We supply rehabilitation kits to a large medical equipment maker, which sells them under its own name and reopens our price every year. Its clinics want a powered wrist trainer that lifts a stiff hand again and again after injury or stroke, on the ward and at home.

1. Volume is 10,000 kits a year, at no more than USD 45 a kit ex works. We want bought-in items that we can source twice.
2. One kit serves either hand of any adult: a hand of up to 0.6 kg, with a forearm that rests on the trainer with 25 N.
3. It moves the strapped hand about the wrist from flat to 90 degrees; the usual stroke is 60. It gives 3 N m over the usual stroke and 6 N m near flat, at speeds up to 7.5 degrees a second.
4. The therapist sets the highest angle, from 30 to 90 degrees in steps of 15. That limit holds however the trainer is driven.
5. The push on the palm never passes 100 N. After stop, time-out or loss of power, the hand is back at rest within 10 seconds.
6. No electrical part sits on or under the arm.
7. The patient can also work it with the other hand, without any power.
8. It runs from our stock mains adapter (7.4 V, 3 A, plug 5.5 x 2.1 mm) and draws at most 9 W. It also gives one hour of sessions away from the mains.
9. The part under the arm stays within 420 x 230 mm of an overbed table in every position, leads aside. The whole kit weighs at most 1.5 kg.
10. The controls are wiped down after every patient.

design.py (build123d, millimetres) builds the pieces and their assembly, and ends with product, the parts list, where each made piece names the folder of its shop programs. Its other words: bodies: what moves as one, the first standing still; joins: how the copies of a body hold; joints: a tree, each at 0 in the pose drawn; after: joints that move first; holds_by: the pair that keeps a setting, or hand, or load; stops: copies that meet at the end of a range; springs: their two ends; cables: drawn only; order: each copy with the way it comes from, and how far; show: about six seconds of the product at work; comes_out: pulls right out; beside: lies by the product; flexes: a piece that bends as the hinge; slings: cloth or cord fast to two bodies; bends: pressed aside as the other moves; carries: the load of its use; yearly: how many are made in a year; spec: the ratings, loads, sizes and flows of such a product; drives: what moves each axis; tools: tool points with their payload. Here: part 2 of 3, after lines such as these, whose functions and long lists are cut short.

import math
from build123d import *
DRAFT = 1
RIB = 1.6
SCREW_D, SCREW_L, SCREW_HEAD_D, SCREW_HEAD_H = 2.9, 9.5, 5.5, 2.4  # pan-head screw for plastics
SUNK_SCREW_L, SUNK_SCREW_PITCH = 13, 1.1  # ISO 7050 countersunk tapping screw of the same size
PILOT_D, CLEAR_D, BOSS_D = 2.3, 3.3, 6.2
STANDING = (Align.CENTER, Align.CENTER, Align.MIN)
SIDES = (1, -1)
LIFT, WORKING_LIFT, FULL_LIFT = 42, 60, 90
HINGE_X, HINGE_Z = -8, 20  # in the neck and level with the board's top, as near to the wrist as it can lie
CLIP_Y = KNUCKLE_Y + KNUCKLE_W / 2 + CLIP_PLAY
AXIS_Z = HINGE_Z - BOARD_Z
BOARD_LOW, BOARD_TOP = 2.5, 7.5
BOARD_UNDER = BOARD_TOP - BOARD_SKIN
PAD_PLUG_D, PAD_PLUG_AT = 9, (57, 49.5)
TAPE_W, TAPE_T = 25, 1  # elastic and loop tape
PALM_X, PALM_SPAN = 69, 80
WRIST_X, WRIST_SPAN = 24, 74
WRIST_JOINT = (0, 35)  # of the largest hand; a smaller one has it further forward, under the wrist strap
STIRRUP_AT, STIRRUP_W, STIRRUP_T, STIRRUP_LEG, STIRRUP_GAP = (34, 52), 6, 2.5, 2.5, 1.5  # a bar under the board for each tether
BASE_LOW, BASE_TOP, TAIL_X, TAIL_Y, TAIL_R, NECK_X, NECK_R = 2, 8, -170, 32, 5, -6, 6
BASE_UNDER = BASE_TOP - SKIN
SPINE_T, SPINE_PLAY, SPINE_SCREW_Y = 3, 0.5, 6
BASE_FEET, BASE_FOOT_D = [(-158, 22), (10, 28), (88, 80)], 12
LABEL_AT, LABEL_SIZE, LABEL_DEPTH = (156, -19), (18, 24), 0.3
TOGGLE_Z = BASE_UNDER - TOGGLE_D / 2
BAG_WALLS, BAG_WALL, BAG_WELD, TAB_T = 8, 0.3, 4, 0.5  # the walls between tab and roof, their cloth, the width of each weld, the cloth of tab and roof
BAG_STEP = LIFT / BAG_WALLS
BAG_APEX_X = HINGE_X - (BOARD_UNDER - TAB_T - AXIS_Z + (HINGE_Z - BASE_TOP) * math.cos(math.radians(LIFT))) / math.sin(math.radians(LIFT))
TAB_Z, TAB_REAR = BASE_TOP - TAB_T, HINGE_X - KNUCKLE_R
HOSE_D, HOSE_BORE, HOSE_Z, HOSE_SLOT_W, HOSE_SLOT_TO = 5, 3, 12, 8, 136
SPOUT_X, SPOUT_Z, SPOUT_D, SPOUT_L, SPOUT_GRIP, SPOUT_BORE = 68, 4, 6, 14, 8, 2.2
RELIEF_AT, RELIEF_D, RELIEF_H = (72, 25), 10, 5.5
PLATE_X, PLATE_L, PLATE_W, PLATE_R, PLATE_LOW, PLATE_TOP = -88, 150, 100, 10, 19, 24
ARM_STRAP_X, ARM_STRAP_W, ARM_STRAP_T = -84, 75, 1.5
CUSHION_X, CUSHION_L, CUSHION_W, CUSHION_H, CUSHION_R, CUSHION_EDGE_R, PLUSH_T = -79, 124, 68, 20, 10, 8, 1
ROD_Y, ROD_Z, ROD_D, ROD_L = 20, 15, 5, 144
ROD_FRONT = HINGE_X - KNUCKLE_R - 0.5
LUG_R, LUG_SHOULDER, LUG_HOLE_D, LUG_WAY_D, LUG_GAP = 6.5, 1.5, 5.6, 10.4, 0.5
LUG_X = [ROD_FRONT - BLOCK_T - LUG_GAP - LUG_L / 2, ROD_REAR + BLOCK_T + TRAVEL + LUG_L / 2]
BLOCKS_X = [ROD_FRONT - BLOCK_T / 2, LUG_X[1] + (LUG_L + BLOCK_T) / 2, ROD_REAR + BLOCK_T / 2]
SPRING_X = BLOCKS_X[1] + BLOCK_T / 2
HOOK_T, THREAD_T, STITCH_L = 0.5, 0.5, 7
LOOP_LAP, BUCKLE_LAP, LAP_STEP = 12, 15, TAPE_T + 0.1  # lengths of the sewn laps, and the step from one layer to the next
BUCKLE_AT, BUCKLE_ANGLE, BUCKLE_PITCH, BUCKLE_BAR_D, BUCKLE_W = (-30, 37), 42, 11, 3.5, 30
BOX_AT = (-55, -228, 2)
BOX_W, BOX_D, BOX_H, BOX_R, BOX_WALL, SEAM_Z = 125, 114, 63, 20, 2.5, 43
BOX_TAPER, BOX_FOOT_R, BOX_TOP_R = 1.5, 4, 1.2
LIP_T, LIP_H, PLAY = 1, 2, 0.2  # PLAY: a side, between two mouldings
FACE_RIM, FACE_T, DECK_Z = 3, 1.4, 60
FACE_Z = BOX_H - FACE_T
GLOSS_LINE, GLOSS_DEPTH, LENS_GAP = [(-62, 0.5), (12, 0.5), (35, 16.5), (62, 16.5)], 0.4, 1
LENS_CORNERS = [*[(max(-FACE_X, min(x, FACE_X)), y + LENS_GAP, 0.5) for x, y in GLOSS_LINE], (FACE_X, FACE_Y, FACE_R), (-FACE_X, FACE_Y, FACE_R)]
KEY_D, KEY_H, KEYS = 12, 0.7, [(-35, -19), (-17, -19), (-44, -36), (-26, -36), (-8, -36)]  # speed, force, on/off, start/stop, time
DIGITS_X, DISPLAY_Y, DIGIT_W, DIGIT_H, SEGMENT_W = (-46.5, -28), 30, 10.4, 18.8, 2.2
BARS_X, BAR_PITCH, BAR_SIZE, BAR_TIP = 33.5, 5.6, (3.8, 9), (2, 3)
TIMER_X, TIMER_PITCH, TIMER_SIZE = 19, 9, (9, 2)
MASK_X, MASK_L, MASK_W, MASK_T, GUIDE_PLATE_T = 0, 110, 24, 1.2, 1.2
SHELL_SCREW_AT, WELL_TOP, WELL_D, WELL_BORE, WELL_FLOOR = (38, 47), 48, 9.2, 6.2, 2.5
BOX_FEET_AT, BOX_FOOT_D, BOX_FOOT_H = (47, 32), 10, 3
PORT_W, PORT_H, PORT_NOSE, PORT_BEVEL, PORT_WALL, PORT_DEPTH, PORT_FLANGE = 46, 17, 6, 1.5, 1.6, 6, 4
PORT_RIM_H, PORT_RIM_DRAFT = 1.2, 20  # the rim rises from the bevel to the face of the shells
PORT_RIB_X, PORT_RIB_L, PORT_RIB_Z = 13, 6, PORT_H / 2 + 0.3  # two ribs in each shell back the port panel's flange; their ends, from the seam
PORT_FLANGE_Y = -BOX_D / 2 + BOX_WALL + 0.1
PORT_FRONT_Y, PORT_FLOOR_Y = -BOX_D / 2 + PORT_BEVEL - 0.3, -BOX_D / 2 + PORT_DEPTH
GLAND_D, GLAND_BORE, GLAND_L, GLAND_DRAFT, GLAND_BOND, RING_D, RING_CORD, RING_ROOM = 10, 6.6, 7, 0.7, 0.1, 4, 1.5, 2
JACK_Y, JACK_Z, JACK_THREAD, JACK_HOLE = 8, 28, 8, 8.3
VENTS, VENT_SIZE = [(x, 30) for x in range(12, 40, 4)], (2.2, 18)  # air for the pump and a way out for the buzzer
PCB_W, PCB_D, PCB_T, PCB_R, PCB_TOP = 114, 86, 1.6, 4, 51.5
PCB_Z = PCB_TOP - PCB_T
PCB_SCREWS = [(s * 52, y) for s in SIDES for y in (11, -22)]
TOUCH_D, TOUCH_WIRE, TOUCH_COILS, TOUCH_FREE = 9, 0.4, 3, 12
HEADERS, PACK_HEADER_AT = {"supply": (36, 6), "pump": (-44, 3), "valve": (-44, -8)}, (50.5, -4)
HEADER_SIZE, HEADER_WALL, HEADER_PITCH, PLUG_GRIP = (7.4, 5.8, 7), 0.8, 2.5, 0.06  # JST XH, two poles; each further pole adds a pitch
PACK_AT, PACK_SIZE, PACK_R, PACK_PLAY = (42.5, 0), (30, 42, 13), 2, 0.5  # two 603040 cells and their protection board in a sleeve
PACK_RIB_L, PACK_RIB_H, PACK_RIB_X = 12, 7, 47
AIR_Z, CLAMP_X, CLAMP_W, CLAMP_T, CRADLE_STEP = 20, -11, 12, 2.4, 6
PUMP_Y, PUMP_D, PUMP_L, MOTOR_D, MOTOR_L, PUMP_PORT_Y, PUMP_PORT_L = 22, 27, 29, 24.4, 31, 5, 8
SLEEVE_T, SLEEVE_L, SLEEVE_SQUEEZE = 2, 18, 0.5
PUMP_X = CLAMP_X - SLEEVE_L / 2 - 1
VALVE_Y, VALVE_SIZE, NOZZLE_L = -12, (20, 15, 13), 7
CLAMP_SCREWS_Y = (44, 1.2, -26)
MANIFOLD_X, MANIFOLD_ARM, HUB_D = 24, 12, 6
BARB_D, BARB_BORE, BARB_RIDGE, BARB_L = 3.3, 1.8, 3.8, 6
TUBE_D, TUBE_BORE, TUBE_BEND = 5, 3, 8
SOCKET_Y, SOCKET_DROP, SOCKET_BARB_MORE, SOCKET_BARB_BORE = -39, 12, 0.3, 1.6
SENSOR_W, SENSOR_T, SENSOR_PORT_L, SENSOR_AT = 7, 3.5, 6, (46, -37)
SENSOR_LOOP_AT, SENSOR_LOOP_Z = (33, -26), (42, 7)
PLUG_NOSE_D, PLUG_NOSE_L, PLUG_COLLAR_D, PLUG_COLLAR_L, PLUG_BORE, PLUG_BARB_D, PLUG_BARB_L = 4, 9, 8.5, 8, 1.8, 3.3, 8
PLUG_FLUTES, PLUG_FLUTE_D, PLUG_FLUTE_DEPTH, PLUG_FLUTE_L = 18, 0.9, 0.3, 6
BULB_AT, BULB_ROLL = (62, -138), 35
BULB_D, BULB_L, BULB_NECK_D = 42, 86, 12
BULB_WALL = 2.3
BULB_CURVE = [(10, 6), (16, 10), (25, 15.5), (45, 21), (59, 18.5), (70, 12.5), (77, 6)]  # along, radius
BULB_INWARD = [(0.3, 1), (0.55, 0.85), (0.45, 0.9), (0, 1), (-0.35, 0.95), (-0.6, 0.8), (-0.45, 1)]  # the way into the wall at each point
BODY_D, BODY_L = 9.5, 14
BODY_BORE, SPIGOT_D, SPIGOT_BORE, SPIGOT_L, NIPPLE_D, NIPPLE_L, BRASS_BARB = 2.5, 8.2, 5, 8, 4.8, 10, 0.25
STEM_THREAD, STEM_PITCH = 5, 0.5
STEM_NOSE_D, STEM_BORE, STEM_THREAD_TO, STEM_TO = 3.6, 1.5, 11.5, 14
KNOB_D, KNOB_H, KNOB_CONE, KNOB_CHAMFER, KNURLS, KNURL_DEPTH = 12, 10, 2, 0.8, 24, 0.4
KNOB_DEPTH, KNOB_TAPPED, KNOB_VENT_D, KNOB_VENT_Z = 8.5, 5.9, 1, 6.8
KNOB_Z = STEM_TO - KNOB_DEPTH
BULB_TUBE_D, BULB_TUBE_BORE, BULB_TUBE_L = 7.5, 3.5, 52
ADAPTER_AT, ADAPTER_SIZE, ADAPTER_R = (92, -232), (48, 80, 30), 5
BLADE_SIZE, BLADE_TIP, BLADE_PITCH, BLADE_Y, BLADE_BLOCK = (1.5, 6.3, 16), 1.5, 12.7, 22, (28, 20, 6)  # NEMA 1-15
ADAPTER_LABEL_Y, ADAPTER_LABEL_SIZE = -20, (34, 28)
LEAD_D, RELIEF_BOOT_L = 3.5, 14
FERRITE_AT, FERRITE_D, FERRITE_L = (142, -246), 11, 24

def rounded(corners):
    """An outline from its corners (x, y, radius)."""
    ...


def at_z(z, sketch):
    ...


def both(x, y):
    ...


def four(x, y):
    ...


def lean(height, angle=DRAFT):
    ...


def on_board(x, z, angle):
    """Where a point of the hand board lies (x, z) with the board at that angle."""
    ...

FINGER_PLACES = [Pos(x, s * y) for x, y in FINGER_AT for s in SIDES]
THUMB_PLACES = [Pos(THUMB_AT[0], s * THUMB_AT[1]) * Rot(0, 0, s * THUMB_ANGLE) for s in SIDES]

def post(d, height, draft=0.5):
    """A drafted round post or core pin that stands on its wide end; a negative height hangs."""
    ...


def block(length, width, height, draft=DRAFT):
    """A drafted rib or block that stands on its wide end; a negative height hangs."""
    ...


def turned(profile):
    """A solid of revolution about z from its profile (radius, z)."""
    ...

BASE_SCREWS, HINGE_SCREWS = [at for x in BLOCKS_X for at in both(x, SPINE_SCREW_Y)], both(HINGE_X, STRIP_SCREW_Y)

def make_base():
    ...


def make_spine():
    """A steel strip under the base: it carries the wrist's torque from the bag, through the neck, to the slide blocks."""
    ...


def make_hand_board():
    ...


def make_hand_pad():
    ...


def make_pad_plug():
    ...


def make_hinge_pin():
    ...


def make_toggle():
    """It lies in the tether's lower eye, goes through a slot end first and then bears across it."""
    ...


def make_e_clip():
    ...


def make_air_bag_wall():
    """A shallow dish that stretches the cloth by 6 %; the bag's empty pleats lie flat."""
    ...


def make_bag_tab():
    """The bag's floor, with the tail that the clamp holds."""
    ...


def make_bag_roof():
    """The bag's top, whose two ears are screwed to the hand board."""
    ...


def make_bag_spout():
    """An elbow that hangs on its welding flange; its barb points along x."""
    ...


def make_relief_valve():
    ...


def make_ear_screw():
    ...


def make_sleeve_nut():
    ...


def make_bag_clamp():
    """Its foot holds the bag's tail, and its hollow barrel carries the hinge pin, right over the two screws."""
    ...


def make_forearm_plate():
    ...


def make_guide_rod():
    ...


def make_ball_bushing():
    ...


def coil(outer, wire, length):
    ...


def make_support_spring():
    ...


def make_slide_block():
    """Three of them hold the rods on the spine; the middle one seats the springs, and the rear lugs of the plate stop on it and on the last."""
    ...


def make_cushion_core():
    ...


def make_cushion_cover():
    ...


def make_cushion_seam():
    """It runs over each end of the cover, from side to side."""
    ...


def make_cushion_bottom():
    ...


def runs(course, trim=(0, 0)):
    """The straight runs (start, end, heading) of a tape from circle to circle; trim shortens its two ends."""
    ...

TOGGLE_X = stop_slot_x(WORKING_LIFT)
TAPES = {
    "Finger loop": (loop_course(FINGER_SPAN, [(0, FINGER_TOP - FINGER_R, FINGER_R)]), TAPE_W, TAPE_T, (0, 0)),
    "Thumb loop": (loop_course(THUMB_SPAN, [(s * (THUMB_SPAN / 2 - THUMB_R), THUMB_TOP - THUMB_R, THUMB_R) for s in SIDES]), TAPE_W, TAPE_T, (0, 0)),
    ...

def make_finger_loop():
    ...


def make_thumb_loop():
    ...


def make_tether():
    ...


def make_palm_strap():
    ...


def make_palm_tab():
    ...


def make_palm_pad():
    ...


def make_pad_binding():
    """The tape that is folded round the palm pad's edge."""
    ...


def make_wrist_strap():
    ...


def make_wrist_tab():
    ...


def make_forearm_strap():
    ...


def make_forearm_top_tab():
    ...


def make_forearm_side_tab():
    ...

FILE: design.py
def make_buckle():
    with BuildPart() as buckle:
        with BuildSketch():
            RectangleRounded(BUCKLE_W + BUCKLE_BAR_D, BUCKLE_PITCH + BUCKLE_BAR_D, BUCKLE_BAR_D + 0.5)
            RectangleRounded(BUCKLE_W - BUCKLE_BAR_D, BUCKLE_PITCH - BUCKLE_BAR_D, 0.5, mode=Mode.SUBTRACT)
        extrude(amount=BUCKLE_BAR_D / 2, both=True)
        fillet(buckle.edges().group_by(Axis.Z)[0] + buckle.edges().group_by(Axis.Z)[-1], 0.48 * BUCKLE_BAR_D)
    return buckle.part


def stitching(width):
    """The box stitch through a lap or a hook tab on a strap of that width."""
    with BuildPart() as seam:
        with BuildSketch():
            Rectangle(width - 4, STITCH_L)
            Rectangle(width - 4 - 2 * THREAD_T, STITCH_L - 2 * THREAD_T, mode=Mode.SUBTRACT)
        extrude(amount=THREAD_T / 2)
    return seam.part


def make_narrow_seam():
    return stitching(TAPE_W)


def make_wide_seam():
    return stitching(ARM_STRAP_W)


def seam_place(name, side, lap=0):
    """Where the stitching lies on the first run of a tape: on its left (1) or right (-1) face or, in the middle of a lap, on the layer that covers it."""
    course, _, thickness, trim = TAPES[name]
    start, _, heading = runs(course, trim)[0]
    along, off = (lap / 2, thickness / 2 + LAP_STEP) if lap else (5, thickness / 2)
    return Pos(0, start.X, start.Y) * Rot(math.degrees(heading), 0, 0) * Pos(0, along, side * off) * Rot(90 - 90 * side, 0, 0)


# ================================================================ controller
def box_outline(less=0):
    with BuildSketch() as sketch:
        RectangleRounded(BOX_W - 2 * less, BOX_D - 2 * less, BOX_R - less)
    return sketch.sketch


def port_outline(y, more=0):
    """The six-sided port, grown by more, in the plane at that y; it faces the front."""
    with BuildSketch() as sketch:
        Polygon((PORT_W / 2, 0), *[(s * (PORT_W / 2 - PORT_NOSE), PORT_H / 2) for s in SIDES], (-PORT_W / 2, 0), *[(-s * (PORT_W / 2 - PORT_NOSE), -PORT_H / 2) for s in SIDES], align=None)
        if more:
            offset(amount=more, kind=Kind.INTERSECTION)
        fillet([v for v in sketch.vertices() if abs(v.Y) > 1], max(2.5 + more, 0.8))
    return Plane((0, y, SEAM_Z), (1, 0, 0), (0, -1, 0)) * sketch.sketch


def port_opening():
    """The port's opening in the shells, with its bevel."""
    front = -BOX_D / 2
    with BuildPart() as opening:
        extrude(port_outline(front - 1, PLAY), -BOX_WALL - 2.5)
        loft([port_outline(front - 0.3, PORT_BEVEL + 0.4), port_outline(PORT_FRONT_Y, PLAY)], ruled=True)
    return opening.part


def flange_room():
    """A flat seat behind the front wall for the port panel's flange, with a lead-in on the end of each rib."""
    with BuildPart() as room:
        with BuildSketch(Plane((0, PORT_FLANGE_Y, SEAM_Z), (1, 0, 0), (0, -1, 0))):
            Rectangle(PORT_W + 3 * PORT_FLANGE, PORT_H + 2 * (PORT_FLANGE + PLAY))
        extrude(amount=-PORT_WALL - PLAY)
        with Locations(*[Pos(0, PORT_FLANGE_Y + PORT_WALL + PLAY, SEAM_Z + s * PORT_RIB_Z) * Rot(45, 0, 0) for s in SIDES]):
            Box(2 * (PORT_RIB_X + RIB), 1, 1)
    return room.part


PORT_RIBS = [(s * PORT_RIB_X, PORT_FLANGE_Y + PORT_RIB_L / 2 - 0.4) for s in SIDES]
JACK_PLACE = Pos(BOX_W / 2 - lean(SEAM_Z - JACK_Z, BOX_TAPER), JACK_Y, JACK_Z) * Rot(0, 90 + BOX_TAPER, 0)
CRADLES_X = [CLAMP_X + s * CRADLE_STEP for s in SIDES]


def make_lower_shell():
    with BuildPart() as room:
        extrude(at_z(SEAM_Z, box_outline(BOX_WALL)), BOX_WALL - SEAM_Z, taper=BOX_TAPER)
        fillet(room.faces().sort_by(Axis.Z)[0].edges(), BOX_FOOT_R - BOX_WALL)
    with BuildPart() as shell:
        extrude(at_z(SEAM_Z, box_outline()), -SEAM_Z, taper=BOX_TAPER)
        fillet(shell.faces().sort_by(Axis.Z)[0].edges(), BOX_FOOT_R)
        add(room.part, mode=Mode.SUBTRACT)
        with BuildSketch(Plane.XY.offset(SEAM_Z)):  # lip
            add(box_outline(BOX_WALL - LIP_T))
            add(box_outline(BOX_WALL), mode=Mode.SUBTRACT)
            with Locations((0, -BOX_D / 2)):
                Rectangle(PORT_W + 4 * PORT_FLANGE, 10, mode=Mode.SUBTRACT)
        extrude(amount=LIP_H)
        # wells for the four screws
        with Locations(*four(*SHELL_SCREW_AT)):
            add(post(WELL_D + 2 * lean(WELL_TOP, 0.5), WELL_TOP))
            add(post(WELL_BORE + 2 * lean(WELL_TOP - WELL_FLOOR, 0.5), WELL_TOP - WELL_FLOOR), mode=Mode.SUBTRACT)
            Cylinder(CLEAR_D / 2, WELL_TOP, align=STANDING, mode=Mode.SUBTRACT)
        # cradles for pump and vent valve, and bosses for the clamp
        with Locations(*[(x, PUMP_Y, BOX_WALL) for x in CRADLES_X]):
            add(block(RIB, PUMP_D + 2, AIR_Z - 8 - BOX_WALL, 0.5))
        with Locations(*[(x, VALVE_Y, BOX_WALL) for x in CRADLES_X]):
            add(block(RIB, VALVE_SIZE[1] + 4, AIR_Z - 4 - BOX_WALL, 0.5))
        with Locations(*[(CLAMP_X + s * (VALVE_SIZE[0] + RIB + PLAY) / 2, VALVE_Y, BOX_WALL) for s in SIDES]):  # end stops of the vent valve
            add(block(RIB, VALVE_SIZE[1] - 6, AIR_Z - 4 - BOX_WALL, 0.5))
        with Locations((CLAMP_X, PUMP_Y, AIR_Z)):
            Cylinder(PUMP_D / 2 + SLEEVE_T - SLEEVE_SQUEEZE, SLEEVE_L, rotation=(0, 90, 0), mode=Mode.SUBTRACT)
        with Locations((CLAMP_X, VALVE_Y, AIR_Z)):
            Box(VALVE_SIZE[0], VALVE_SIZE[1] + 2 * PLAY, VALVE_SIZE[2], mode=Mode.SUBTRACT)
        with Locations(*[(CLAMP_X, y, BOX_WALL) for y in CLAMP_SCREWS_Y]):
            add(post(BOSS_D, AIR_Z - BOX_WALL))
        with Locations(*[(CLAMP_X, y, AIR_Z) for y in CLAMP_SCREWS_Y]):
            add(post(PILOT_D + 0.1, BOX_WALL - AIR_Z, 0.7), mode=Mode.SUBTRACT)
        # three ribs and the right wall cradle the battery pack
        with Locations(*[(x, y + PACK_AT[1], BOX_WALL) for x, y in both(PACK_RIB_X, (PACK_SIZE[1] + RIB) / 2 + PACK_PLAY)]):
            add(block(PACK_RIB_L, RIB, PACK_RIB_H, 0.5))
        with Locations((PACK_AT[0] - (PACK_SIZE[0] + RIB) / 2 - PACK_PLAY, PACK_AT[1], BOX_WALL)):
            add(block(RIB, 2 * PACK_RIB_L, PACK_RIB_H, 0.5))
        # ribs that hold the port panel against the wall
        with Locations(*[(x, y, 1) for x, y in PORT_RIBS]):
            add(block(RIB + 0.4, PORT_RIB_L, SEAM_Z - PORT_RIB_Z - 1, 0.5))
        add(flange_room(), mode=Mode.SUBTRACT)
        add(port_opening(), mode=Mode.SUBTRACT)
        with Locations((BOX_W / 2, JACK_Y, JACK_Z)):
            Cylinder(JACK_HOLE / 2, 4 * BOX_WALL, rotation=(0, 90, 0), mode=Mode.SUBTRACT)
        with Locations(*four(*BOX_FEET_AT)):
            Cylinder(BOX_FOOT_D / 2 + 0.3, BOX_FOOT_H - BOX_AT[2], align=STANDING, mode=Mode.SUBTRACT)
        with Locations(*VENTS):
            Box(*VENT_SIZE, BOX_WALL, align=STANDING, mode=Mode.SUBTRACT)
    return shell.part


def mask_outline(more=0):
    with BuildSketch() as sketch:
        with Locations((MASK_X, DISPLAY_Y)):
            RectangleRounded(MASK_L + 2 * more, MASK_W + 2 * more, 1 + more)
    return sketch.sketch


def make_upper_shell():
    with BuildPart() as shell:
        extrude(at_z(SEAM_Z, box_outline()), BOX_H - SEAM_Z, taper=DRAFT)
        fillet(shell.faces().sort_by(Axis.Z)[-1].edges(), BOX_TOP_R)
        extrude(at_z(SEAM_Z, box_outline(BOX_WALL)), DECK_Z - SEAM_Z, taper=DRAFT, mode=Mode.SUBTRACT)
        extrude(at_z(SEAM_Z, box_outline(BOX_WALL - LIP_T - PLAY)), LIP_H + 0.2, mode=Mode.SUBTRACT)
        extrude(at_z(FACE_Z, box_outline(FACE_RIM - PLAY)), FACE_T, mode=Mode.SUBTRACT)
        extrude(at_z(DECK_Z, mask_outline(PLAY)), FACE_Z - DECK_Z, mode=Mode.SUBTRACT)
        for places, end in ((four(*SHELL_SCREW_AT), WELL_TOP), (PCB_SCREWS, PCB_TOP)):  # bosses
            with Locations(*[(x, y, DECK_Z) for x, y in places]):
                add(post(BOSS_D, end - DECK_Z, DRAFT))
            with Locations(*[(x, y, end) for x, y in places]):
                add(post(PILOT_D + 0.1, DECK_Z - end, 0.7), mode=Mode.SUBTRACT)
        with Locations(*[(x, y, DECK_Z + 1) for x, y in PORT_RIBS]):
            add(block(RIB, PORT_RIB_L, SEAM_Z + PORT_RIB_Z - DECK_Z - 1, 0.5))
        add(flange_room(), mode=Mode.SUBTRACT)
        add(port_opening(), mode=Mode.SUBTRACT)
    return shell.part


def digit_segments(x):
    """Places and angles of the segments a to g."""
    w, h = DIGIT_W / 2, DIGIT_H / 2
    spots = [(0, h, 0), (w, h / 2, 90), (w, -h / 2, 90), (0, -h, 0), (-w, -h / 2, 90), (-w, h / 2, 90), (0, 0, 0)]
    return [(x + a, DISPLAY_Y + b, turn) for a, b, turn in spots]


BARS = [(BARS_X + k * BAR_PITCH, DISPLAY_Y, 90) for k in range(4)]
TIMERS = [(TIMER_X, DISPLAY_Y + k * TIMER_PITCH, 0) for k in (-1, 0, 1)]


def windows(less=0):
    """The lit fields of the display."""
    with BuildSketch() as sketch:
        for x, y, turn in [segment for digit in DIGITS_X for segment in digit_segments(digit)]:
            tip, w = (DIGIT_H / 2 if turn else DIGIT_W) / 2 - 0.9 - less, SEGMENT_W / 2 - less
            with Locations(Pos(x, y) * Rot(0, 0, turn)):
                Polygon((tip, 0), (tip - w, w), (w - tip, w), (-tip, 0), (w - tip, -w), (tip - w, -w), align=None)
        for fields, size in ((BARS, BAR_SIZE), (TIMERS, TIMER_SIZE), ([(BARS[-1][0] + BAR_SIZE[0] / 2 + 0.5, DISPLAY_Y)], BAR_TIP)):
            with Locations(*[field[:2] for field in fields]):
                Rectangle(size[0] - 2 * less, size[1] - 2 * less)
    return sketch.sketch


def make_face_panel():
    with BuildPart() as face:
        extrude(box_outline(FACE_RIM), FACE_T)
        with BuildSketch(Plane.XY.offset(FACE_T)):  # the lens lies flush with the grained key field
            Polygon(*GLOSS_LINE, (GLOSS_LINE[-1][0], BOX_D), (GLOSS_LINE[0][0], BOX_D), align=None)
        extrude(amount=-GLOSS_DEPTH, taper=60, mode=Mode.SUBTRACT)
        with BuildSketch(Plane.XY.offset(FACE_T)):
            with Locations(*KEYS):
                Circle(KEY_D / 2)
        extrude(amount=KEY_H, taper=45)
        extrude(windows(), FACE_T, mode=Mode.SUBTRACT)
    return face.part


def make_display_lens():
    """One unbroken, smoked film over the whole display: only what is lit shows through, and the top wipes clean."""
    with BuildPart() as lens:
        extrude(rounded(LENS_CORNERS), GLOSS_DEPTH)
    return lens.part


def make_light_guide():
    with BuildPart() as guide:
        extrude(mask_outline(), -GUIDE_PLATE_T)
        extrude(windows(0.15), FACE_T - GLOSS_DEPTH)
    return guide.part


MASK_GAP = 0.3  # over the board
MASK_H = FACE_Z - GUIDE_PLATE_T - PCB_TOP - MASK_GAP

def make_light_mask():
    """A plate with a cell under each lit field."""
    with BuildPart() as mask:
        extrude(at_z(MASK_H, mask_outline()), -MASK_T)
        with Locations(*[(x, DISPLAY_Y, MASK_H) for x in DIGITS_X]):
            add(block(DIGIT_W + SEGMENT_W + 2.4, DIGIT_H + SEGMENT_W + 2.4, -MASK_H, 0.5))
        with Locations(*[(x, DISPLAY_Y + s * DIGIT_H / 4, 0) for x in DIGITS_X for s in SIDES]):
            add(block(DIGIT_W - SEGMENT_W - 2.4, DIGIT_H / 2 - SEGMENT_W - 2.4, MASK_H - MASK_T, 0.5), mode=Mode.SUBTRACT)
        with Locations((BARS_X + 1.5 * BAR_PITCH + 0.6, DISPLAY_Y, MASK_H)):
            add(block(3 * BAR_PITCH + BAR_SIZE[0] + 3.8, BAR_SIZE[1] + 2.4, -MASK_H, 0.5))
        with Locations(*[(x, y, MASK_H) for x, y, _ in TIMERS]):
            add(block(TIMER_SIZE[0] + 2.4, TIMER_SIZE[1] + 2.4, -MASK_H, 0.5))
        extrude(windows(), MASK_H, taper=0.5, mode=Mode.SUBTRACT)
    return mask.part


def port_recess():
    with BuildPart() as recess:
        extrude(port_outline(PORT_FRONT_Y - PORT_RIM_H, -PORT_WALL - 0.2), PORT_FRONT_Y - PORT_RIM_H - PORT_FLOOR_Y, taper=4)
    return recess.part


def make_port_panel():
    recess_back = PORT_FLOOR_Y + PORT_WALL
    with BuildPart() as panel:
        extrude(port_outline(PORT_FLANGE_Y, PORT_FLANGE), -PORT_WALL)
        extrude(port_outline(PORT_FRONT_Y), PORT_FRONT_Y - PORT_FLANGE_Y)
        extrude(port_outline(PORT_FLANGE_Y, -0.3), PORT_FLANGE_Y - recess_back, taper=DRAFT)
        extrude(port_outline(PORT_FRONT_Y), PORT_RIM_H, taper=PORT_RIM_DRAFT)
        add(port_recess(), mode=Mode.SUBTRACT)
        with Locations(Pos(0, recess_back, SEAM_Z) * Rot(-90, 0, 0)):  # gland for the O-ring and the socket
            add(post(GLAND_D, GLAND_L, DRAFT))
            with Locations((0, 0, GLAND_L)):
                add(post(GLAND_BORE, -GLAND_L, GLAND_DRAFT), mode=Mode.SUBTRACT)
            Cylinder(PLUG_NOSE_D / 2 + 0.1, 2 * PORT_WALL, mode=Mode.SUBTRACT)
    return panel.part


def barb(length, more=0):
    """A hose barb along z that ends at that length; more thickens it."""
    stem, ridge, tip = ((d + more) / 2 for d in (BARB_D, BARB_RIDGE, TUBE_BORE))
    return turned([(0, 0), (stem, 0), (stem, length - 3), (ridge, length - 3), (tip, length), (0, length)])


SOCKET_FRONT = PORT_FLOOR_Y + PORT_WALL + RING_ROOM


def socket_bore():
    end = SOCKET_Y - SOCKET_FRONT + 1.2
    return turned([(0, 0), (PLUG_NOSE_D / 2 + 0.1, 0), (PLUG_NOSE_D / 2 + 0.05, 5.6), (1.2, 6.2), (1.1, end), (0, end)])


def make_air_socket():
    """An elbow along z from the O-ring; its barb points to -x."""
    length, seat = SOCKET_Y - SOCKET_FRONT, GLAND_L - RING_ROOM
    root = (GLAND_BORE - GLAND_BOND) / 2
    with BuildPart() as socket:
        add(turned([(0, 0), (root - 0.4, 0), (root - lean(seat - 0.4, GLAND_DRAFT), 0.4), (root, seat), (GLAND_BORE / 2 + 1, seat), (GLAND_BORE / 2 + 1, seat + 1.5),
                    (2.6, seat + 1.5), (2.6, length + 2.6), (0, length + 2.6)]))
        with Locations(Pos(0, 0, length) * Rot(0, -90, 0)):
            add(barb(SOCKET_DROP, SOCKET_BARB_MORE))
            Cylinder(SOCKET_BARB_BORE / 2, SOCKET_DROP, align=STANDING, mode=Mode.SUBTRACT)
        add(socket_bore(), mode=Mode.SUBTRACT)
    return socket.part


def make_o_ring():
    with BuildPart() as ring:
        Torus((RING_D + RING_CORD) / 2, RING_CORD / 2)
    return ring.part


def manifold_riser_bore():
    return turned([(0, 0), (BARB_BORE / 2 - 0.15, 0), (BARB_BORE / 2, MANIFOLD_ARM), (0, MANIFOLD_ARM)])


def make_manifold():
    with BuildPart() as manifold:
        Sphere(HUB_D / 2)
        arms = [Rot(0, 0, turn) * Rot(0, 90, 0) for turn in (90, 180, 270)]
        with Locations(*arms):
            add(barb(MANIFOLD_ARM))
        add(post(BARB_D + 0.3, MANIFOLD_ARM, DRAFT))
        with Locations(*arms):
            Cylinder(BARB_BORE / 2, MANIFOLD_ARM, align=STANDING, mode=Mode.SUBTRACT)
        add(manifold_riser_bore(), mode=Mode.SUBTRACT)
    return manifold.part


def tubing(points, outer=TUBE_D, bore=TUBE_BORE, bends=TUBE_BEND):
    with BuildPart() as tube:
        with BuildLine() as path:
            FilletPolyline(*points, radius=bends) if len(points) > 2 else Line(*points)
        with BuildSketch(Plane(points[0], z_dir=Vector(points[1]) - Vector(points[0]))):
            Circle(outer / 2)
            Circle(bore / 2, mode=Mode.SUBTRACT)
        sweep(path=path.line)
    return tube.part


TUBE_START = MANIFOLD_ARM - BARB_L


def make_pump_tube():
    port_y = PUMP_Y - PUMP_PORT_Y
    return tubing([(MANIFOLD_X, VALVE_Y + TUBE_START, AIR_Z), (MANIFOLD_X, port_y, AIR_Z), (PUMP_X + PUMP_L + 1, port_y, AIR_Z)])


def make_valve_tube():
    return tubing([(MANIFOLD_X - TUBE_START, VALVE_Y, AIR_Z), (CLAMP_X + VALVE_SIZE[0] / 2 + 1, VALVE_Y, AIR_Z)])


def make_sensor_tube():
    """Its loop lets the top be lifted 70 mm with the tube on."""
    high, low = SENSOR_LOOP_Z
    return tubing([(MANIFOLD_X, VALVE_Y, AIR_Z + TUBE_START), (MANIFOLD_X, VALVE_Y, high), (*SENSOR_LOOP_AT, high), (*SENSOR_LOOP_AT, low), (*SENSOR_AT, low), (*SENSOR_AT, PCB_Z - SENSOR_T - 0.5)])


def make_outlet_tube():
    return tubing([(MANIFOLD_X, VALVE_Y - TUBE_START, AIR_Z), (MANIFOLD_X, SOCKET_Y, AIR_Z), (0, SOCKET_Y, AIR_Z), (0, SOCKET_Y, SEAM_Z - SOCKET_DROP + BARB_L)])


def make_pump_motor():
    with BuildPart() as motor:
        with Locations((0, 0, -MOTOR_L)):
            Cylinder(MOTOR_D / 2, MOTOR_L, align=STANDING)
        fillet(motor.edges().sort_by(Axis.Z)[0], 1)
        with Locations((0, 0, -MOTOR_L)):
            Cylinder(3.2, 3)
        with Locations(*[(x, y, -MOTOR_L) for x, y in both(0, 9)]):
            Box(2, 0.5, 5)
    return motor.part


def make_pump_head():
    """Drive housing, three-cup diaphragm, valve plate and ported cap."""
    with BuildPart() as head:
        Cylinder(PUMP_D / 2, PUMP_L, align=STANDING)
        for z in (20, 23):
            with Locations((0, 0, z)):
                Cylinder(PUMP_D / 2, 1, align=STANDING, mode=Mode.SUBTRACT)
                Cylinder(PUMP_D / 2 - 0.5, 1, align=STANDING)
        with Locations((0, 0, PUMP_L)):
            with PolarLocations(10.5, 3):
                Cylinder(1.8, 1.4, align=STANDING)
        with Locations(*[(x, y, PUMP_L) for x, y in both(0, PUMP_PORT_Y)]):
            add(barb(PUMP_PORT_L))
            Cylinder(BARB_BORE / 2, 2 * PUMP_PORT_L, mode=Mode.SUBTRACT)
    return head.part


def make_pump_sleeve():
    return coil(PUMP_D + 2 * SLEEVE_T, SLEEVE_T, SLEEVE_L)


def make_vent_valve():
    length, width, height = VALVE_SIZE
    with BuildPart() as valve:
        Box(length, width, height)  # steel yoke
        Box(length - 3, width, height - 2, mode=Mode.SUBTRACT)
        Cylinder(height / 2 - 1.2, length - 3, rotation=(0, 90, 0))  # coil
        with Locations(Pos(length / 2, 0, 0) * Rot(0, 90, 0)):
            add(barb(NOZZLE_L))
            Cylinder(BARB_BORE / 2, 2 * NOZZLE_L, mode=Mode.SUBTRACT)
        with Locations(*[(x, y, 0) for x, y in both(-length / 2, 4)]):
            Box(5, 0.5, 2)
    return valve.part


def make_pump_clamp():
    """A bridge over pump and vent valve; its profile lies across x."""
    arch, half, high = PUMP_D / 2 + SLEEVE_T - SLEEVE_SQUEEZE, VALVE_SIZE[1] / 2 + PLAY, VALVE_SIZE[2] / 2
    first, last = CLAMP_SCREWS_Y[-1] - 4.5, CLAMP_SCREWS_Y[0] + 4.5
    with BuildPart() as clamp:
        with BuildSketch(Plane.YZ.offset(-CLAMP_W / 2)):
            with Locations((first, 0)):
                Rectangle(last - first, CLAMP_T, align=Align.MIN)
            with Locations((PUMP_Y, 0)):
                Circle(arch + CLAMP_T)
                Circle(arch, mode=Mode.SUBTRACT)
            with Locations((VALVE_Y, 0)):
                RectangleRounded(2 * (half + CLAMP_T), 2 * (high + CLAMP_T), CLAMP_T)
                Rectangle(2 * half, 2 * high, mode=Mode.SUBTRACT)
            Rectangle(200, 50, align=(Align.CENTER, Align.MAX), mode=Mode.SUBTRACT)
        extrude(amount=CLAMP_W, taper=0.7)
        with Locations(*[(0, y) for y in CLAMP_SCREWS_Y]):
            Cylinder(CLEAR_D / 2, 2 * CLAMP_T, mode=Mode.SUBTRACT)
    return clamp.part


def make_circuit_board():
    with BuildPart() as board:
        with BuildSketch():
            RectangleRounded(PCB_W, PCB_D, PCB_R)
            with Locations(*PCB_SCREWS):
                Circle(3.2 / 2, mode=Mode.SUBTRACT)
        extrude(amount=PCB_T)
    return board.part


def make_touch_spring():
    return coil(TOUCH_D, TOUCH_WIRE, DECK_Z - PCB_TOP)


def make_pressure_sensor():
    with BuildPart() as sensor:
        Box(SENSOR_W, SENSOR_W, SENSOR_T, align=STANDING)
        with Locations((0, 0, SENSOR_T)):
            Cylinder(BARB_D / 2, SENSOR_PORT_L, align=STANDING)
            Cylinder(0.6, SENSOR_PORT_L, align=STANDING, mode=Mode.SUBTRACT)
    return sensor.part


def make_battery_pack():
    with BuildPart() as pack:
        Box(*PACK_SIZE, align=STANDING)
        fillet(pack.edges().filter_by(Axis.Y), PACK_R)
    return pack.part


def make_header(poles=2):
    length, width, height = Vector(HEADER_SIZE) + ((poles - 2) * HEADER_PITCH, 0, 0)
    with BuildPart() as header:
        Box(length, width, height, align=STANDING)
        with Locations((0, 0, 2)):
            Box(length - 2 * HEADER_WALL, width - 2 * HEADER_WALL, height, align=STANDING, mode=Mode.SUBTRACT)
        with Locations((0, -width / 2, 2)):  # keyway
            Box(3, 2 * HEADER_WALL, height, align=STANDING, mode=Mode.SUBTRACT)
    return header.part


def make_lead_plug(poles=2):
    length, width, height = Vector(HEADER_SIZE) + ((poles - 2) * HEADER_PITCH, 0, 0)
    with BuildPart() as plug:
        with Locations((0, 0, 2)):
            Box(length - 2 * HEADER_WALL + PLUG_GRIP, width - 2 * HEADER_WALL, height + 0.5, align=STANDING)
        with Locations((0, HEADER_WALL - width / 2, 2)):  # key
            Box(2.8, 2 * HEADER_WALL, height + 0.5, align=STANDING)
    return plug.part


def make_pack_header():
    return make_header(3)


def make_pack_plug():
    return make_lead_plug(3)


def make_dc_jack():
    with BuildPart() as jack:
        add(turned([(0, -13), (3.25, -13), (3.25, -8), (JACK_THREAD / 2, -8), (JACK_THREAD / 2, 0), (5, 0), (5, 2), (2.8, 2), (2.8, -8), (0, -8)]))
    return jack.part


def make_jack_nut():
    with BuildPart() as nut:
        with BuildSketch():
            RegularPolygon(13 / 2, 6, major_radius=False)
            Circle(JACK_THREAD / 2, mode=Mode.SUBTRACT)
        extrude(amount=4)
    return nut.part


def make_screw():
    r, head, length = SCREW_D / 2, SCREW_HEAD_D / 2, SCREW_L
    with BuildPart() as tapping:
        add(turned([(0, -length), (0.3, -length), (r, 2.3 - length), (r, 0), (head, 0), (head, 1.4), (1.8, SCREW_HEAD_H), (0, SCREW_HEAD_H)]))
        with Locations((0, 0, SCREW_HEAD_H), Pos(0, 0, SCREW_HEAD_H) * Rot(0, 0, 90)):
            Box(2.8, 0.7, 2.6, mode=Mode.SUBTRACT)
    return tapping.part


def make_sunk_screw():
    r, head = SCREW_D / 2, SCREW_HEAD_D / 2
    with BuildPart() as tapping:
        add(turned([(0, -SUNK_SCREW_L), (0.3, -SUNK_SCREW_L), (r, 2.3 - SUNK_SCREW_L), (r, r - head), (head, 0), (0, 0)]))
        with Locations(Rot(0, 0, 0), Rot(0, 0, 90)):
            Box(2.8, 0.7, 2, mode=Mode.SUBTRACT)
    return tapping.part


def foot(d, height):
    return turned([(0, -height), (0.42 * d, -height), (d / 2, 0), (0, 0)])


def make_base_foot():
    return foot(BASE_FOOT_D, BASE_UNDER)


def make_box_foot():
    return foot(BOX_FOOT_D, BOX_FOOT_H)


# ================================================================ hose
def make_hose_plug():
    """Its collar stands on z = 0, and its nose points to -z."""
    nose, collar, stem, end = PLUG_NOSE_D / 2, PLUG_COLLAR_D / 2, PLUG_BARB_D / 2, PLUG_COLLAR_L + PLUG_BARB_L
    with BuildPart() as plug:
        add(turned([(PLUG_BORE / 2, -PLUG_NOSE_L), (nose - 0.3, -PLUG_NOSE_L), (nose, 1 - PLUG_NOSE_L), (nose, 0), (collar - 0.6, 0), (collar, 0.6), (collar, PLUG_COLLAR_L - 0.4),
                    (collar - 0.4, PLUG_COLLAR_L), (stem, PLUG_COLLAR_L), (stem, end - 3.5), (stem + 0.25, end - 3.5), (stem - 0.1, end), (PLUG_BORE / 2, end)]))
        with PolarLocations(collar + PLUG_FLUTE_D / 2 - PLUG_FLUTE_DEPTH, PLUG_FLUTES):
            add(post(PLUG_FLUTE_D, PLUG_FLUTE_L), mode=Mode.SUBTRACT)
    return plug.part


PLUG_AT = Vector(BOX_AT) + (0, PORT_FLOOR_Y, SEAM_Z)
HOSE_BENDS = [(112, 0, SPOUT_Z, 25), (HOSE_SLOT_TO - 2, 0, HOSE_Z, 25), (192, 0, HOSE_Z, 34), (192, 122, HOSE_D / 2, 65),
              (-10, 134, HOSE_D / 2, 600), (-226, 168, HOSE_D / 2, 75), (-212, -350, HOSE_D / 2, 100), (PLUG_AT.X, -350, PLUG_AT.Z, 45)]  # x, y, z, radius


def make_hose():
    return tubing([(SPOUT_X + SPOUT_L - SPOUT_GRIP, 0, SPOUT_Z), *[bend[:3] for bend in HOSE_BENDS], PLUG_AT - (0, PLUG_COLLAR_L, 0)], HOSE_D, HOSE_BORE, [bend[3] for bend in HOSE_BENDS])


# ================================================================ hand bulb, bought whole with its valves (z along it from the mouth of its neck)
def bulb_body(less=0):
    neck = BULB_NECK_D / 2 - less
    curve = [(r - less * across, z + less * along) for (z, r), (along, across) in zip(BULB_CURVE, BULB_INWARD)]
    with BuildPart() as body:
        with BuildSketch(Plane.XZ):
            with BuildLine():
                Polyline(curve[-1], (neck, BULB_L), (0, BULB_L), (0, 0), (neck, 0), curve[0])
                Spline(*curve)
            make_face()
        revolve(axis=Axis.Z)
    return body.part


def make_bulb():
    with BuildPart() as bulb:
        add(bulb_body())
        fillet(bulb.edges().sort_by(Axis.Z)[-1], 1.4)
        add(bulb_body(BULB_WALL), mode=Mode.SUBTRACT)
    return bulb.part


STEM_PLACE = Pos(0, 0, -BODY_L / 2) * Rot(0, -90, 0)


def make_valve_body():
    r, spigot, nipple, tip, nose, thread = BODY_D / 2, SPIGOT_D / 2, NIPPLE_D / 2, -BODY_L - NIPPLE_L, STEM_NOSE_D / 2, STEM_THREAD / 2
    with BuildPart() as body:
        add(turned([(0, tip), (nipple - 0.6, tip), (nipple + BRASS_BARB, tip + 3), (nipple, tip + 4), (nipple, -BODY_L), (r - 0.3, -BODY_L), (r, 0.3 - BODY_L), (r, 0), (spigot, 0),
                    (spigot, SPIGOT_L - 4), (spigot + BRASS_BARB, SPIGOT_L - 3), (spigot - 0.5, SPIGOT_L), (SPIGOT_BORE / 2, SPIGOT_L), (SPIGOT_BORE / 2, 0), (0, 0)]))
        with Locations(STEM_PLACE):
            add(turned([(0, 0), (thread, 0), (thread, STEM_THREAD_TO), (nose, STEM_THREAD_TO + thread - nose), (nose, STEM_TO), (0, STEM_TO)]))
            Cylinder(STEM_BORE / 2, STEM_TO, align=STANDING, mode=Mode.SUBTRACT)
        Cylinder(BODY_BORE / 2, -2 * tip, mode=Mode.SUBTRACT)
    return body.part


def make_bleed_screw():
    r, drilled = KNOB_D / 2, (STEM_THREAD - STEM_PITCH) / 2
    with BuildPart() as knob:
        add(turned([(STEM_THREAD / 2, 0), (r - KNOB_CONE, 0), (r, KNOB_CONE), (r, KNOB_H - KNOB_CHAMFER), (r - KNOB_CHAMFER, KNOB_H), (0, KNOB_H),
                    (0, KNOB_DEPTH), (drilled, KNOB_DEPTH), (drilled, KNOB_TAPPED), (STEM_THREAD / 2, KNOB_TAPPED)]))
        with BuildSketch():  # straight knurl
            with PolarLocations(r + 0.2, KNURLS):
                RegularPolygon(KNURL_DEPTH + 0.2, 4)
        extrude(amount=KNOB_H, mode=Mode.SUBTRACT)
        with Locations(Pos(0, 0, KNOB_VENT_Z) * Rot(-90, 0, 0)):  # vent
            Cylinder(KNOB_VENT_D / 2, r, align=STANDING, mode=Mode.SUBTRACT)
    return knob.part


def make_outlet_check_valve():
    seat = SPIGOT_BORE / 2 + 0.25
    return turned([(1, 0), (seat, 0), (seat, SPIGOT_L - 1), (1.4, SPIGOT_L - 1), (1.4, 1.5), (1, 1)])


def make_inlet_check_valve():
    r = SPIGOT_D / 2
    return turned([(1.5, -8), (r - 0.5, -8), (r + BRASS_BARB, -5.5), (r, -5.5), (r, 0), (1.2, 0), (1.2, -2), (2.5, -3), (2.5, -7), (1.5, -7.5)])


def make_bulb_tube():
    r, bore, swell = BULB_TUBE_D / 2, BULB_TUBE_BORE / 2, 0.5
    return turned([(bore, -BULB_TUBE_L), (r, -BULB_TUBE_L), (r, -NIPPLE_L - 4), (r + swell, -NIPPLE_L), (r + swell, 0), (bore + swell, 0), (bore + swell, -NIPPLE_L), (bore, -NIPPLE_L - 4)])


# ================================================================ mains adapter
def boot(length, root, tip):
    """A ribbed strain relief along z."""
    steps = [(root + (tip - root) * k / 4, length * k / 4) for k in range(4)]
    return turned([(0, 0), *[p for d, z in steps for p in ((d / 2, z), (d / 2, z + length / 6), (d / 2 - 0.9, z + length / 6), (d / 2 - 0.9, z + length / 4))], (0, length)])


def grip_grooves(d, count, pitch):
    """Shallow grooves round a moulded body of that diameter, spread about z = 0."""
    with BuildPart() as grooves:
        with Locations(*[(0, 0, (k - (count - 1) / 2) * pitch) for k in range(count)]):
            add(turned([(d / 2 - 0.4, -0.4), (d, -0.4), (d, 0.4), (d / 2 - 0.4, 0.4)]))
    return grooves.part


def make_adapter():
    width, length, height = ADAPTER_SIZE
    with BuildPart() as adapter:
        with BuildSketch():
            RectangleRounded(width, length, ADAPTER_R)
        extrude(amount=height)
        fillet(adapter.edges().group_by(Axis.Z)[0] + adapter.edges().group_by(Axis.Z)[-1], 1.2)
        with BuildSketch(Plane.XY.offset(height / 2 - 1.5)):  # seam band
            RectangleRounded(width + 1, length + 1, ADAPTER_R)
            RectangleRounded(width - 0.8, length - 0.8, ADAPTER_R - 0.4, mode=Mode.SUBTRACT)
        extrude(amount=3, mode=Mode.SUBTRACT)
        with BuildSketch(Plane.XY.offset(height)):  # pilot lamp
            with Locations((12, -29)):
                SlotOverall(6, 2.2, rotation=90)
        extrude(amount=-0.5, mode=Mode.SUBTRACT)
        with BuildSketch():
            with Locations((0, BLADE_Y)):
                RectangleRounded(*BLADE_BLOCK[:2], 3)
        extrude(amount=-BLADE_BLOCK[2])
        with BuildSketch():  # field for the rating label
            with Locations((0, ADAPTER_LABEL_Y)):
                RectangleRounded(*ADAPTER_LABEL_SIZE, 2)
        extrude(amount=LABEL_DEPTH, mode=Mode.SUBTRACT)
        with Locations(Pos(0, -length / 2, height / 2) * Rot(90, 0, 0)):
            add(boot(RELIEF_BOOT_L, 9, 5.5))
    return adapter.part


def make_adapter_blade():
    thickness, width, length = BLADE_SIZE
    with BuildPart() as blade:
        with BuildSketch(Plane.YZ) as flat:
            with Locations((0, -length / 2)):
                Rectangle(width, length)
            chamfer(flat.vertices().group_by(Axis.Y)[0], BLADE_TIP)
            with Locations((0, 4 - length)):
                Circle(1.6, mode=Mode.SUBTRACT)
        extrude(amount=thickness / 2, both=True)
    return blade.part


def make_dc_plug():
    with BuildPart() as plug:
        Cylinder(4.8, 18, align=STANDING)
        chamfer(plug.edges().filter_by(GeomType.CIRCLE), 0.8)
        with Locations((0, 0, 10)):
            add(grip_grooves(9.6, 4, 2.5), mode=Mode.SUBTRACT)
        with Locations((0, 0, 18)):
            add(boot(12, 8, 5.5))
        with Locations((0, 0, -9.5)):
            Cylinder(5.5 / 2, 9.5, align=STANDING)
            Cylinder(2.1 / 2, 9.5, align=STANDING, mode=Mode.SUBTRACT)
    return plug.part


def make_ferrite():
    with BuildPart() as ferrite:
        Cylinder(FERRITE_D / 2, FERRITE_L)
        fillet(ferrite.edges().filter_by(GeomType.CIRCLE), 2)
        add(grip_grooves(FERRITE_D, 5, 3.5), mode=Mode.SUBTRACT)
        with Locations(*[Rot(turn, 0, 0) * Pos(0, 0, FERRITE_L / 2) for turn in (0, 180)]):
            add(boot(6, 7.5, 5.5))
    return ferrite.part


# ================================================================ places
BOARD = Pos(HINGE_X, 0, HINGE_Z) * Rot(0, -LIFT, 0) * Pos(-HINGE_X, 0, -AXIS_Z)
PALM, WRIST, ARM = BOARD * Pos(PALM_X, 0, 0), BOARD * Pos(WRIST_X, 0, 0), Pos(ARM_STRAP_X, 0, 0)
CUSHION = Pos(CUSHION_X, 0, PLATE_TOP)
BOX = Pos(*BOX_AT)
ALONG_X, UPSIDE_DOWN = Rot(0, 90, 0), Rot(180, 0, 0)
PUMP = BOX * Pos(PUMP_X, PUMP_Y, AIR_Z) * ALONG_X
BULB = Pos(*BULB_AT, BULB_D / 2) * Rot(-BULB_ROLL, 0, 0) * ALONG_X
STEM = BULB * STEM_PLACE
BAG_WALL_PLACES = [Pos(BAG_APEX_X, 0, BASE_TOP) * Rot(0, -(k + k % 2) * BAG_STEP, 0) * Rot(180 * (k % 2), 0, 0) for k in range(BAG_WALLS)]
SEAM_PLACES = [PALM * seam_place("Palm tab", 1), WRIST * seam_place("Wrist tab", -1), PALM * seam_place("Palm strap", 1, BUCKLE_LAP),
               *[BOARD * place * seam_place(name, -1, LOOP_LAP) for name, places in (("Finger loop", FINGER_PLACES), ("Thumb loop", THUMB_PLACES)) for place in places]]
ADAPTER_DROP, ADAPTER_REACH = BLADE_BLOCK[2] + BLADE_SIZE[2], ADAPTER_SIZE[1] / 2 - 1.2 + BLADE_Y - BLADE_SIZE[1] / 2 + BLADE_TIP
ADAPTER = Pos(ADAPTER_AT[0], ADAPTER_AT[1] - ADAPTER_SIZE[1] / 2, 0) * Rot(math.degrees(math.atan2(ADAPTER_DROP, ADAPTER_REACH)), 0, 0) * Pos(0, ADAPTER_SIZE[1] / 2 - 1.2, 0)
HEADER_PLACES = {name: BOX * Pos(x, y, PCB_Z) * UPSIDE_DOWN for name, (x, y) in HEADERS.items()}
PACK_HEADER = BOX * Pos(*PACK_HEADER_AT, PCB_Z) * UPSIDE_DOWN

if __name__ == "__main__":
    screw, sunk_screw, finger_loop, thumb_loop = make_screw(), make_sunk_screw(), make_finger_loop(), make_thumb_loop()
    rod, spring, clip, pad_plug = make_guide_rod(), make_support_spring(), make_e_clip(), make_pad_plug()
    slide_block, bushing, toggle, cushion_seam = make_slide_block(), make_ball_bushing(), make_toggle(), make_cushion_seam()
    bag_wall, ear_screw, sleeve_nut = make_air_bag_wall(), make_ear_screw(), make_sleeve_nut()
    base_foot, box_foot, touch_spring, header, lead_plug = make_base_foot(), make_box_foot(), make_touch_spring(), make_header(), make_lead_plug()
    narrow_seam, wide_seam, blade, tether = make_narrow_seam(), make_wide_seam(), make_adapter_blade(), make_tether()
    assembly = Compound(children=[
        make_base(),  # Base-1
        *[Pos(x, y, BASE_UNDER) * base_foot for at in BASE_FEET for x, y in both(*at)],  # Base foot
        Pos(0, 0, BASE_UNDER - SPINE_T) * make_spine(),  # Spine-1
        Pos(0, 0, TAB_Z) * make_bag_tab(),  # Bag tab-1
        *[place * bag_wall for place in BAG_WALL_PLACES],  # Air bag wall
        BOARD * Pos(0, 0, BOARD_UNDER - TAB_T) * make_bag_roof(),  # Bag roof-1
        Pos(SPOUT_X, 0, TAB_Z) * make_bag_spout(),  # Bag spout-1
        Pos(*RELIEF_AT, TAB_Z) * make_relief_valve(),  # Relief valve-1
        *[BOARD * Pos(x, y, BOARD_TOP) * ear_screw for x, y in both(*PAD_PLUG_AT)],  # Ear screw
        *[BOARD * Pos(x, y, BOARD_UNDER - TAB_T) * sleeve_nut for x, y in both(*PAD_PLUG_AT)],  # Sleeve nut
        Pos(HINGE_X, 0, BASE_TOP) * make_bag_clamp(),  # Bag clamp-1
        *[Pos(x, y, BASE_UNDER) * UPSIDE_DOWN * screw for x, y in HINGE_SCREWS],  # Hinge screw
        *[Pos(x, y, BASE_UNDER - SPINE_T) * UPSIDE_DOWN * sunk_screw for x, y in BASE_SCREWS],  # Base screw
        Pos(HINGE_X, 0, HINGE_Z) * Rot(90, 0, 0) * make_hinge_pin(),  # Hinge pin-1
        *[Pos(HINGE_X, s * CLIP_Y, HINGE_Z) * Rot(-90 * s, 0, 0) * clip for s in SIDES],  # E-clip
        BOARD * make_hand_board(),  # Hand board-1
        *[Pos(0, s * STIRRUP_AT[1], 0) * Rot(0, 0, -90) * tether for s in SIDES],  # Tether

        *[Pos(TOGGLE_X, s * STIRRUP_AT[1], TOGGLE_Z) * Rot(90, 0, 0) * toggle for s in SIDES],  # Toggle
        BOARD * Pos(0, 0, BOARD_TOP) * make_hand_pad(),  # Hand pad-1
        *[BOARD * Pos(x, y, BOARD_TOP) * pad_plug for x, y in both(*PAD_PLUG_AT)],  # Pad plug
        *[BOARD * place * finger_loop for place in FINGER_PLACES],  # Finger loop
        *[BOARD * place * thumb_loop for place in THUMB_PLACES],  # Thumb loop
        PALM * make_palm_strap(),  # Palm strap-1
        PALM * make_palm_pad(),  # Palm pad-1
        PALM * make_pad_binding(),  # Pad binding-1
        PALM * make_palm_tab(),  # Palm tab-1
        PALM * Pos(0, *BUCKLE_AT) * Rot(BUCKLE_ANGLE, 0, 0) * make_buckle(),  # Buckle-1
        WRIST * make_wrist_strap(),  # Wrist strap-1
        WRIST * make_wrist_tab(),  # Wrist tab-1
        *[place * narrow_seam for place in SEAM_PLACES],  # Narrow seam
        *[Pos(ROD_FRONT - ROD_L / 2, s * ROD_Y, ROD_Z) * ALONG_X * rod for s in SIDES],  # Guide rod
        *[Pos(x, 0, BASE_TOP) * slide_block for x in BLOCKS_X],  # Slide block
        *[Pos(SPRING_X, s * ROD_Y, ROD_Z) * ALONG_X * spring for s in SIDES],  # Support spring
        *[Pos(x + k * LUG_SHOULDER / 2, s * ROD_Y, ROD_Z) * ALONG_X * bushing for x, k in zip(LUG_X, SIDES) for s in SIDES],  # Ball bushing
        make_forearm_plate(),  # Forearm plate-1
        CUSHION * make_cushion_bottom(),  # Cushion bottom-1
        CUSHION * make_cushion_core(),  # Cushion core-1
        CUSHION * make_cushion_cover(),  # Cushion cover-1
        *[CUSHION * Rot(0, 0, turn) * cushion_seam for turn in (0, 180)],  # Cushion seam
        ARM * make_forearm_strap(),  # Forearm strap-1
        ARM * make_forearm_top_tab(),  # Forearm top tab-1
        ARM * make_forearm_side_tab(),  # Forearm side tab-1
        *[ARM * place * wide_seam for place in (seam_place("Forearm top tab", 1), seam_place("Forearm side tab", -1))],  # Wide seam
        make_hose(),  # Hose-1
        Pos(PLUG_AT) * Rot(90, 0, 0) * make_hose_plug(),  # Hose plug-1
        BOX * make_lower_shell(),  # Lower shell-1
        BOX * make_upper_shell(),  # Upper shell-1
        *[BOX * Pos(x, y, WELL_TOP - WELL_FLOOR) * UPSIDE_DOWN * screw for x, y in four(*SHELL_SCREW_AT)],  # Shell screw
        *[BOX * Pos(x, y, BOX_FOOT_H - BOX_AT[2]) * box_foot for x, y in four(*BOX_FEET_AT)],  # Controller foot
        BOX * Pos(0, 0, FACE_Z) * make_face_panel(),  # Face panel-1
        BOX * Pos(0, 0, BOX_H - GLOSS_DEPTH) * make_display_lens(),  # Display lens-1
        BOX * Pos(0, 0, FACE_Z) * make_light_guide(),  # Light guide-1
        BOX * Pos(0, 0, PCB_TOP + MASK_GAP) * make_light_mask(),  # Light mask-1
        BOX * Pos(0, 0, PCB_Z) * make_circuit_board(),  # Circuit board-1
        *[BOX * Pos(x, y, PCB_Z) * UPSIDE_DOWN * screw for x, y in PCB_SCREWS],  # Board screw
        *[BOX * Pos(x, y, PCB_TOP) * touch_spring for x, y in KEYS],  # Touch spring
        BOX * Pos(*SENSOR_AT, PCB_Z) * UPSIDE_DOWN * make_pressure_sensor(),  # Pressure sensor-1
        *[place * header for place in HEADER_PLACES.values()],  # Header
        *[place * lead_plug for place in HEADER_PLACES.values()],  # Lead plug
        BOX * Pos(*PACK_AT, BOX_WALL) * make_battery_pack(),  # Battery pack-1
        PACK_HEADER * make_pack_header(),  # Pack header-1
        PACK_HEADER * make_pack_plug(),  # Pack plug-1
        BOX * make_port_panel(),  # Port panel-1
        BOX * Pos(0, SOCKET_FRONT - RING_ROOM / 2, SEAM_Z) * Rot(90, 0, 0) * make_o_ring(),  # O-ring-1
        BOX * Pos(0, SOCKET_FRONT, SEAM_Z) * Rot(-90, 0, 0) * Rot(0, 0, -90) * make_air_socket(),  # Air socket-1
        PUMP * make_pump_motor(),  # Pump motor-1
        PUMP * make_pump_head(),  # Pump head-1
        PUMP * Pos(0, 0, 1) * make_pump_sleeve(),  # Pump sleeve-1
        BOX * Pos(CLAMP_X, VALVE_Y, AIR_Z) * make_vent_valve(),  # Vent valve-1
        BOX * Pos(CLAMP_X, 0, AIR_Z) * make_pump_clamp(),  # Pump clamp-1
        *[BOX * Pos(CLAMP_X, y, AIR_Z + CLAMP_T) * screw for y in CLAMP_SCREWS_Y],  # Clamp screw
        BOX * Pos(MANIFOLD_X, VALVE_Y, AIR_Z) * make_manifold(),  # Manifold-1
        BOX * make_pump_tube(),  # Pump tube-1
        BOX * make_valve_tube(),  # Valve tube-1
        BOX * make_sensor_tube(),  # Sensor tube-1
        BOX * make_outlet_tube(),  # Outlet tube-1
        BOX * JACK_PLACE * make_dc_jack(),  # DC jack-1
        BOX * JACK_PLACE * Pos(0, 0, -BOX_WALL) * UPSIDE_DOWN * make_jack_nut(),  # Jack nut-1
        BOX * JACK_PLACE * Pos(0, 0, 2) * make_dc_plug(),  # DC plug-1
        ADAPTER * make_adapter(),  # Adapter-1
        *[ADAPTER * Pos(s * BLADE_PITCH / 2, BLADE_Y, -BLADE_BLOCK[2]) * blade for s in SIDES],  # Adapter blade
        Pos(*FERRITE_AT, FERRITE_D / 2) * Rot(90, 0, 0) * make_ferrite(),  # Ferrite-1
        BULB * make_bulb(),  # Bulb-1
        BULB * make_valve_body(),  # Valve body-1
        BULB * make_outlet_check_valve(),  # Outlet check valve-1
        BULB * Pos(0, 0, BULB_L) * make_inlet_check_valve(),  # Inlet check valve-1
        BULB * Pos(0, 0, -BODY_L) * make_bulb_tube(),  # Bulb tube-1
        STEM * Pos(0, 0, KNOB_Z) * make_bleed_screw(),  # Bleed screw-1
    ])


# ================================================================ product
def point(place, *at):
    return [round(v, 2) for v in (place * Pos(*at)).position]


def way(place, *along):
    return [round(v, 3) for v in (place * Pos(*along)).position - place.position]


def copies(name, *numbers):
    return [f"{name}-{n}" for n in numbers or (1,)]


def made(material, finish, **more):
    return {"material": material, "finish": finish, **more}


def bought(name, material, finish, grams, **more):
    return {"bought": name, "material": material, "finish": finish, "grams": grams, **more}


def thread(male, d, pitch, start, end):
    return {"male": male, "d": d, "pitch": pitch, "from": list(start), "to": list(end)}


def put(names, direction, travel):
    return {"put": names, "from": direction, "travel": travel}


def threaded(*names):
    return [{"put": [name], "in_place": "threaded"} for name in names]


def wires(header, ends):
    """The red and the black lead from a plug under the board, each by way of its points in the controller."""
    return [{"d": 1.3, "finish": f"{colour} plastic", "through": [["base", point(HEADER_PLACES[header], s * HEADER_PITCH / 2, 0, HEADER_SIZE[2] + 2.5), DOWN],
                                                                   *[["base", point(BOX, *at), heading] for at, heading in route]]}
            for colour, s, route in zip(("red", "black"), (-1, 1), ends)]


def pack_wires():
    """Plus, thermistor and minus, from the pack's plug to its front end."""
    end = (PACK_AT[1] - PACK_SIZE[1] / 2, BOX_WALL + PACK_SIZE[2] - PACK_R)
    return [{"d": 1.3, "finish": f"{colour} plastic", "through": [["base", point(PACK_HEADER, s * HEADER_PITCH, 0, HEADER_SIZE[2] + 2.5), DOWN],
                                                                   *[["base", point(BOX, x + s * 1.5, y, z), heading] for x, y, z, heading in
                                                                     ((50, -9, 24, NEAR), (50, -17, 32, UP), (52, -24, 40, NEAR), (53, -31, 24, DOWN), (52, *end, FAR))]]}
            for colour, s in (("red", -1), ("white", 0), ("black", 1))]


def lifted(angle, **others):
    """The joints with the board at that angle: the bag's folds open with it, and the support gives way to the wrist."""
    return {"wrist": angle - LIFT, "support": round(WRIST_JOINT[0] - on_board(*WRIST_JOINT, angle)[0], 1), **{f"fold {k}": (angle - LIFT) * FOLD_SHARE for k in PLEATS}, **others}


def lead(*points):
    return {"d": LEAD_D, "finish": "black rubber", "through": [["base", list(at), heading] for at, heading in points]}


UP, DOWN, AHEAD, BACK, FAR, NEAR = [0, 0, 1], [0, 0, -1], [1, 0, 0], [-1, 0, 0], [0, 1, 0], [0, -1, 0]
OFF_BOARD, UNDER_BOARD, OFF_STEM = way(BOARD, 0, 0, 1), way(BOARD, 0, 0, -1), way(STEM, 0, 0, 1)
WHITE, IVORY, BLACK, CLOTH, HOOK, BLUE, TURQUOISE = "#ecebe4 plastic", "#dedbc8 plastic", "#17171a plastic", "#17171b fabric", "#4a4b49 plastic", "#3fb0e4 foam", "#22b2cc fabric"
VOLTS = 7.4  # as the adapter is rated
PUMP_NAME = f"diaphragm air pump, 370 motor, {VOLTS} V 4 W, 3 L/min, 60 kPa"
ADAPTER_NAME = f"plug-in mains adapter 100-240 V to {VOLTS} V 3 A, with lead, ferrite and 5.5 x 2.1 plug"
BULB_NAME = "inflation bulb for blood-pressure cuffs, with check valves and air-release valve"
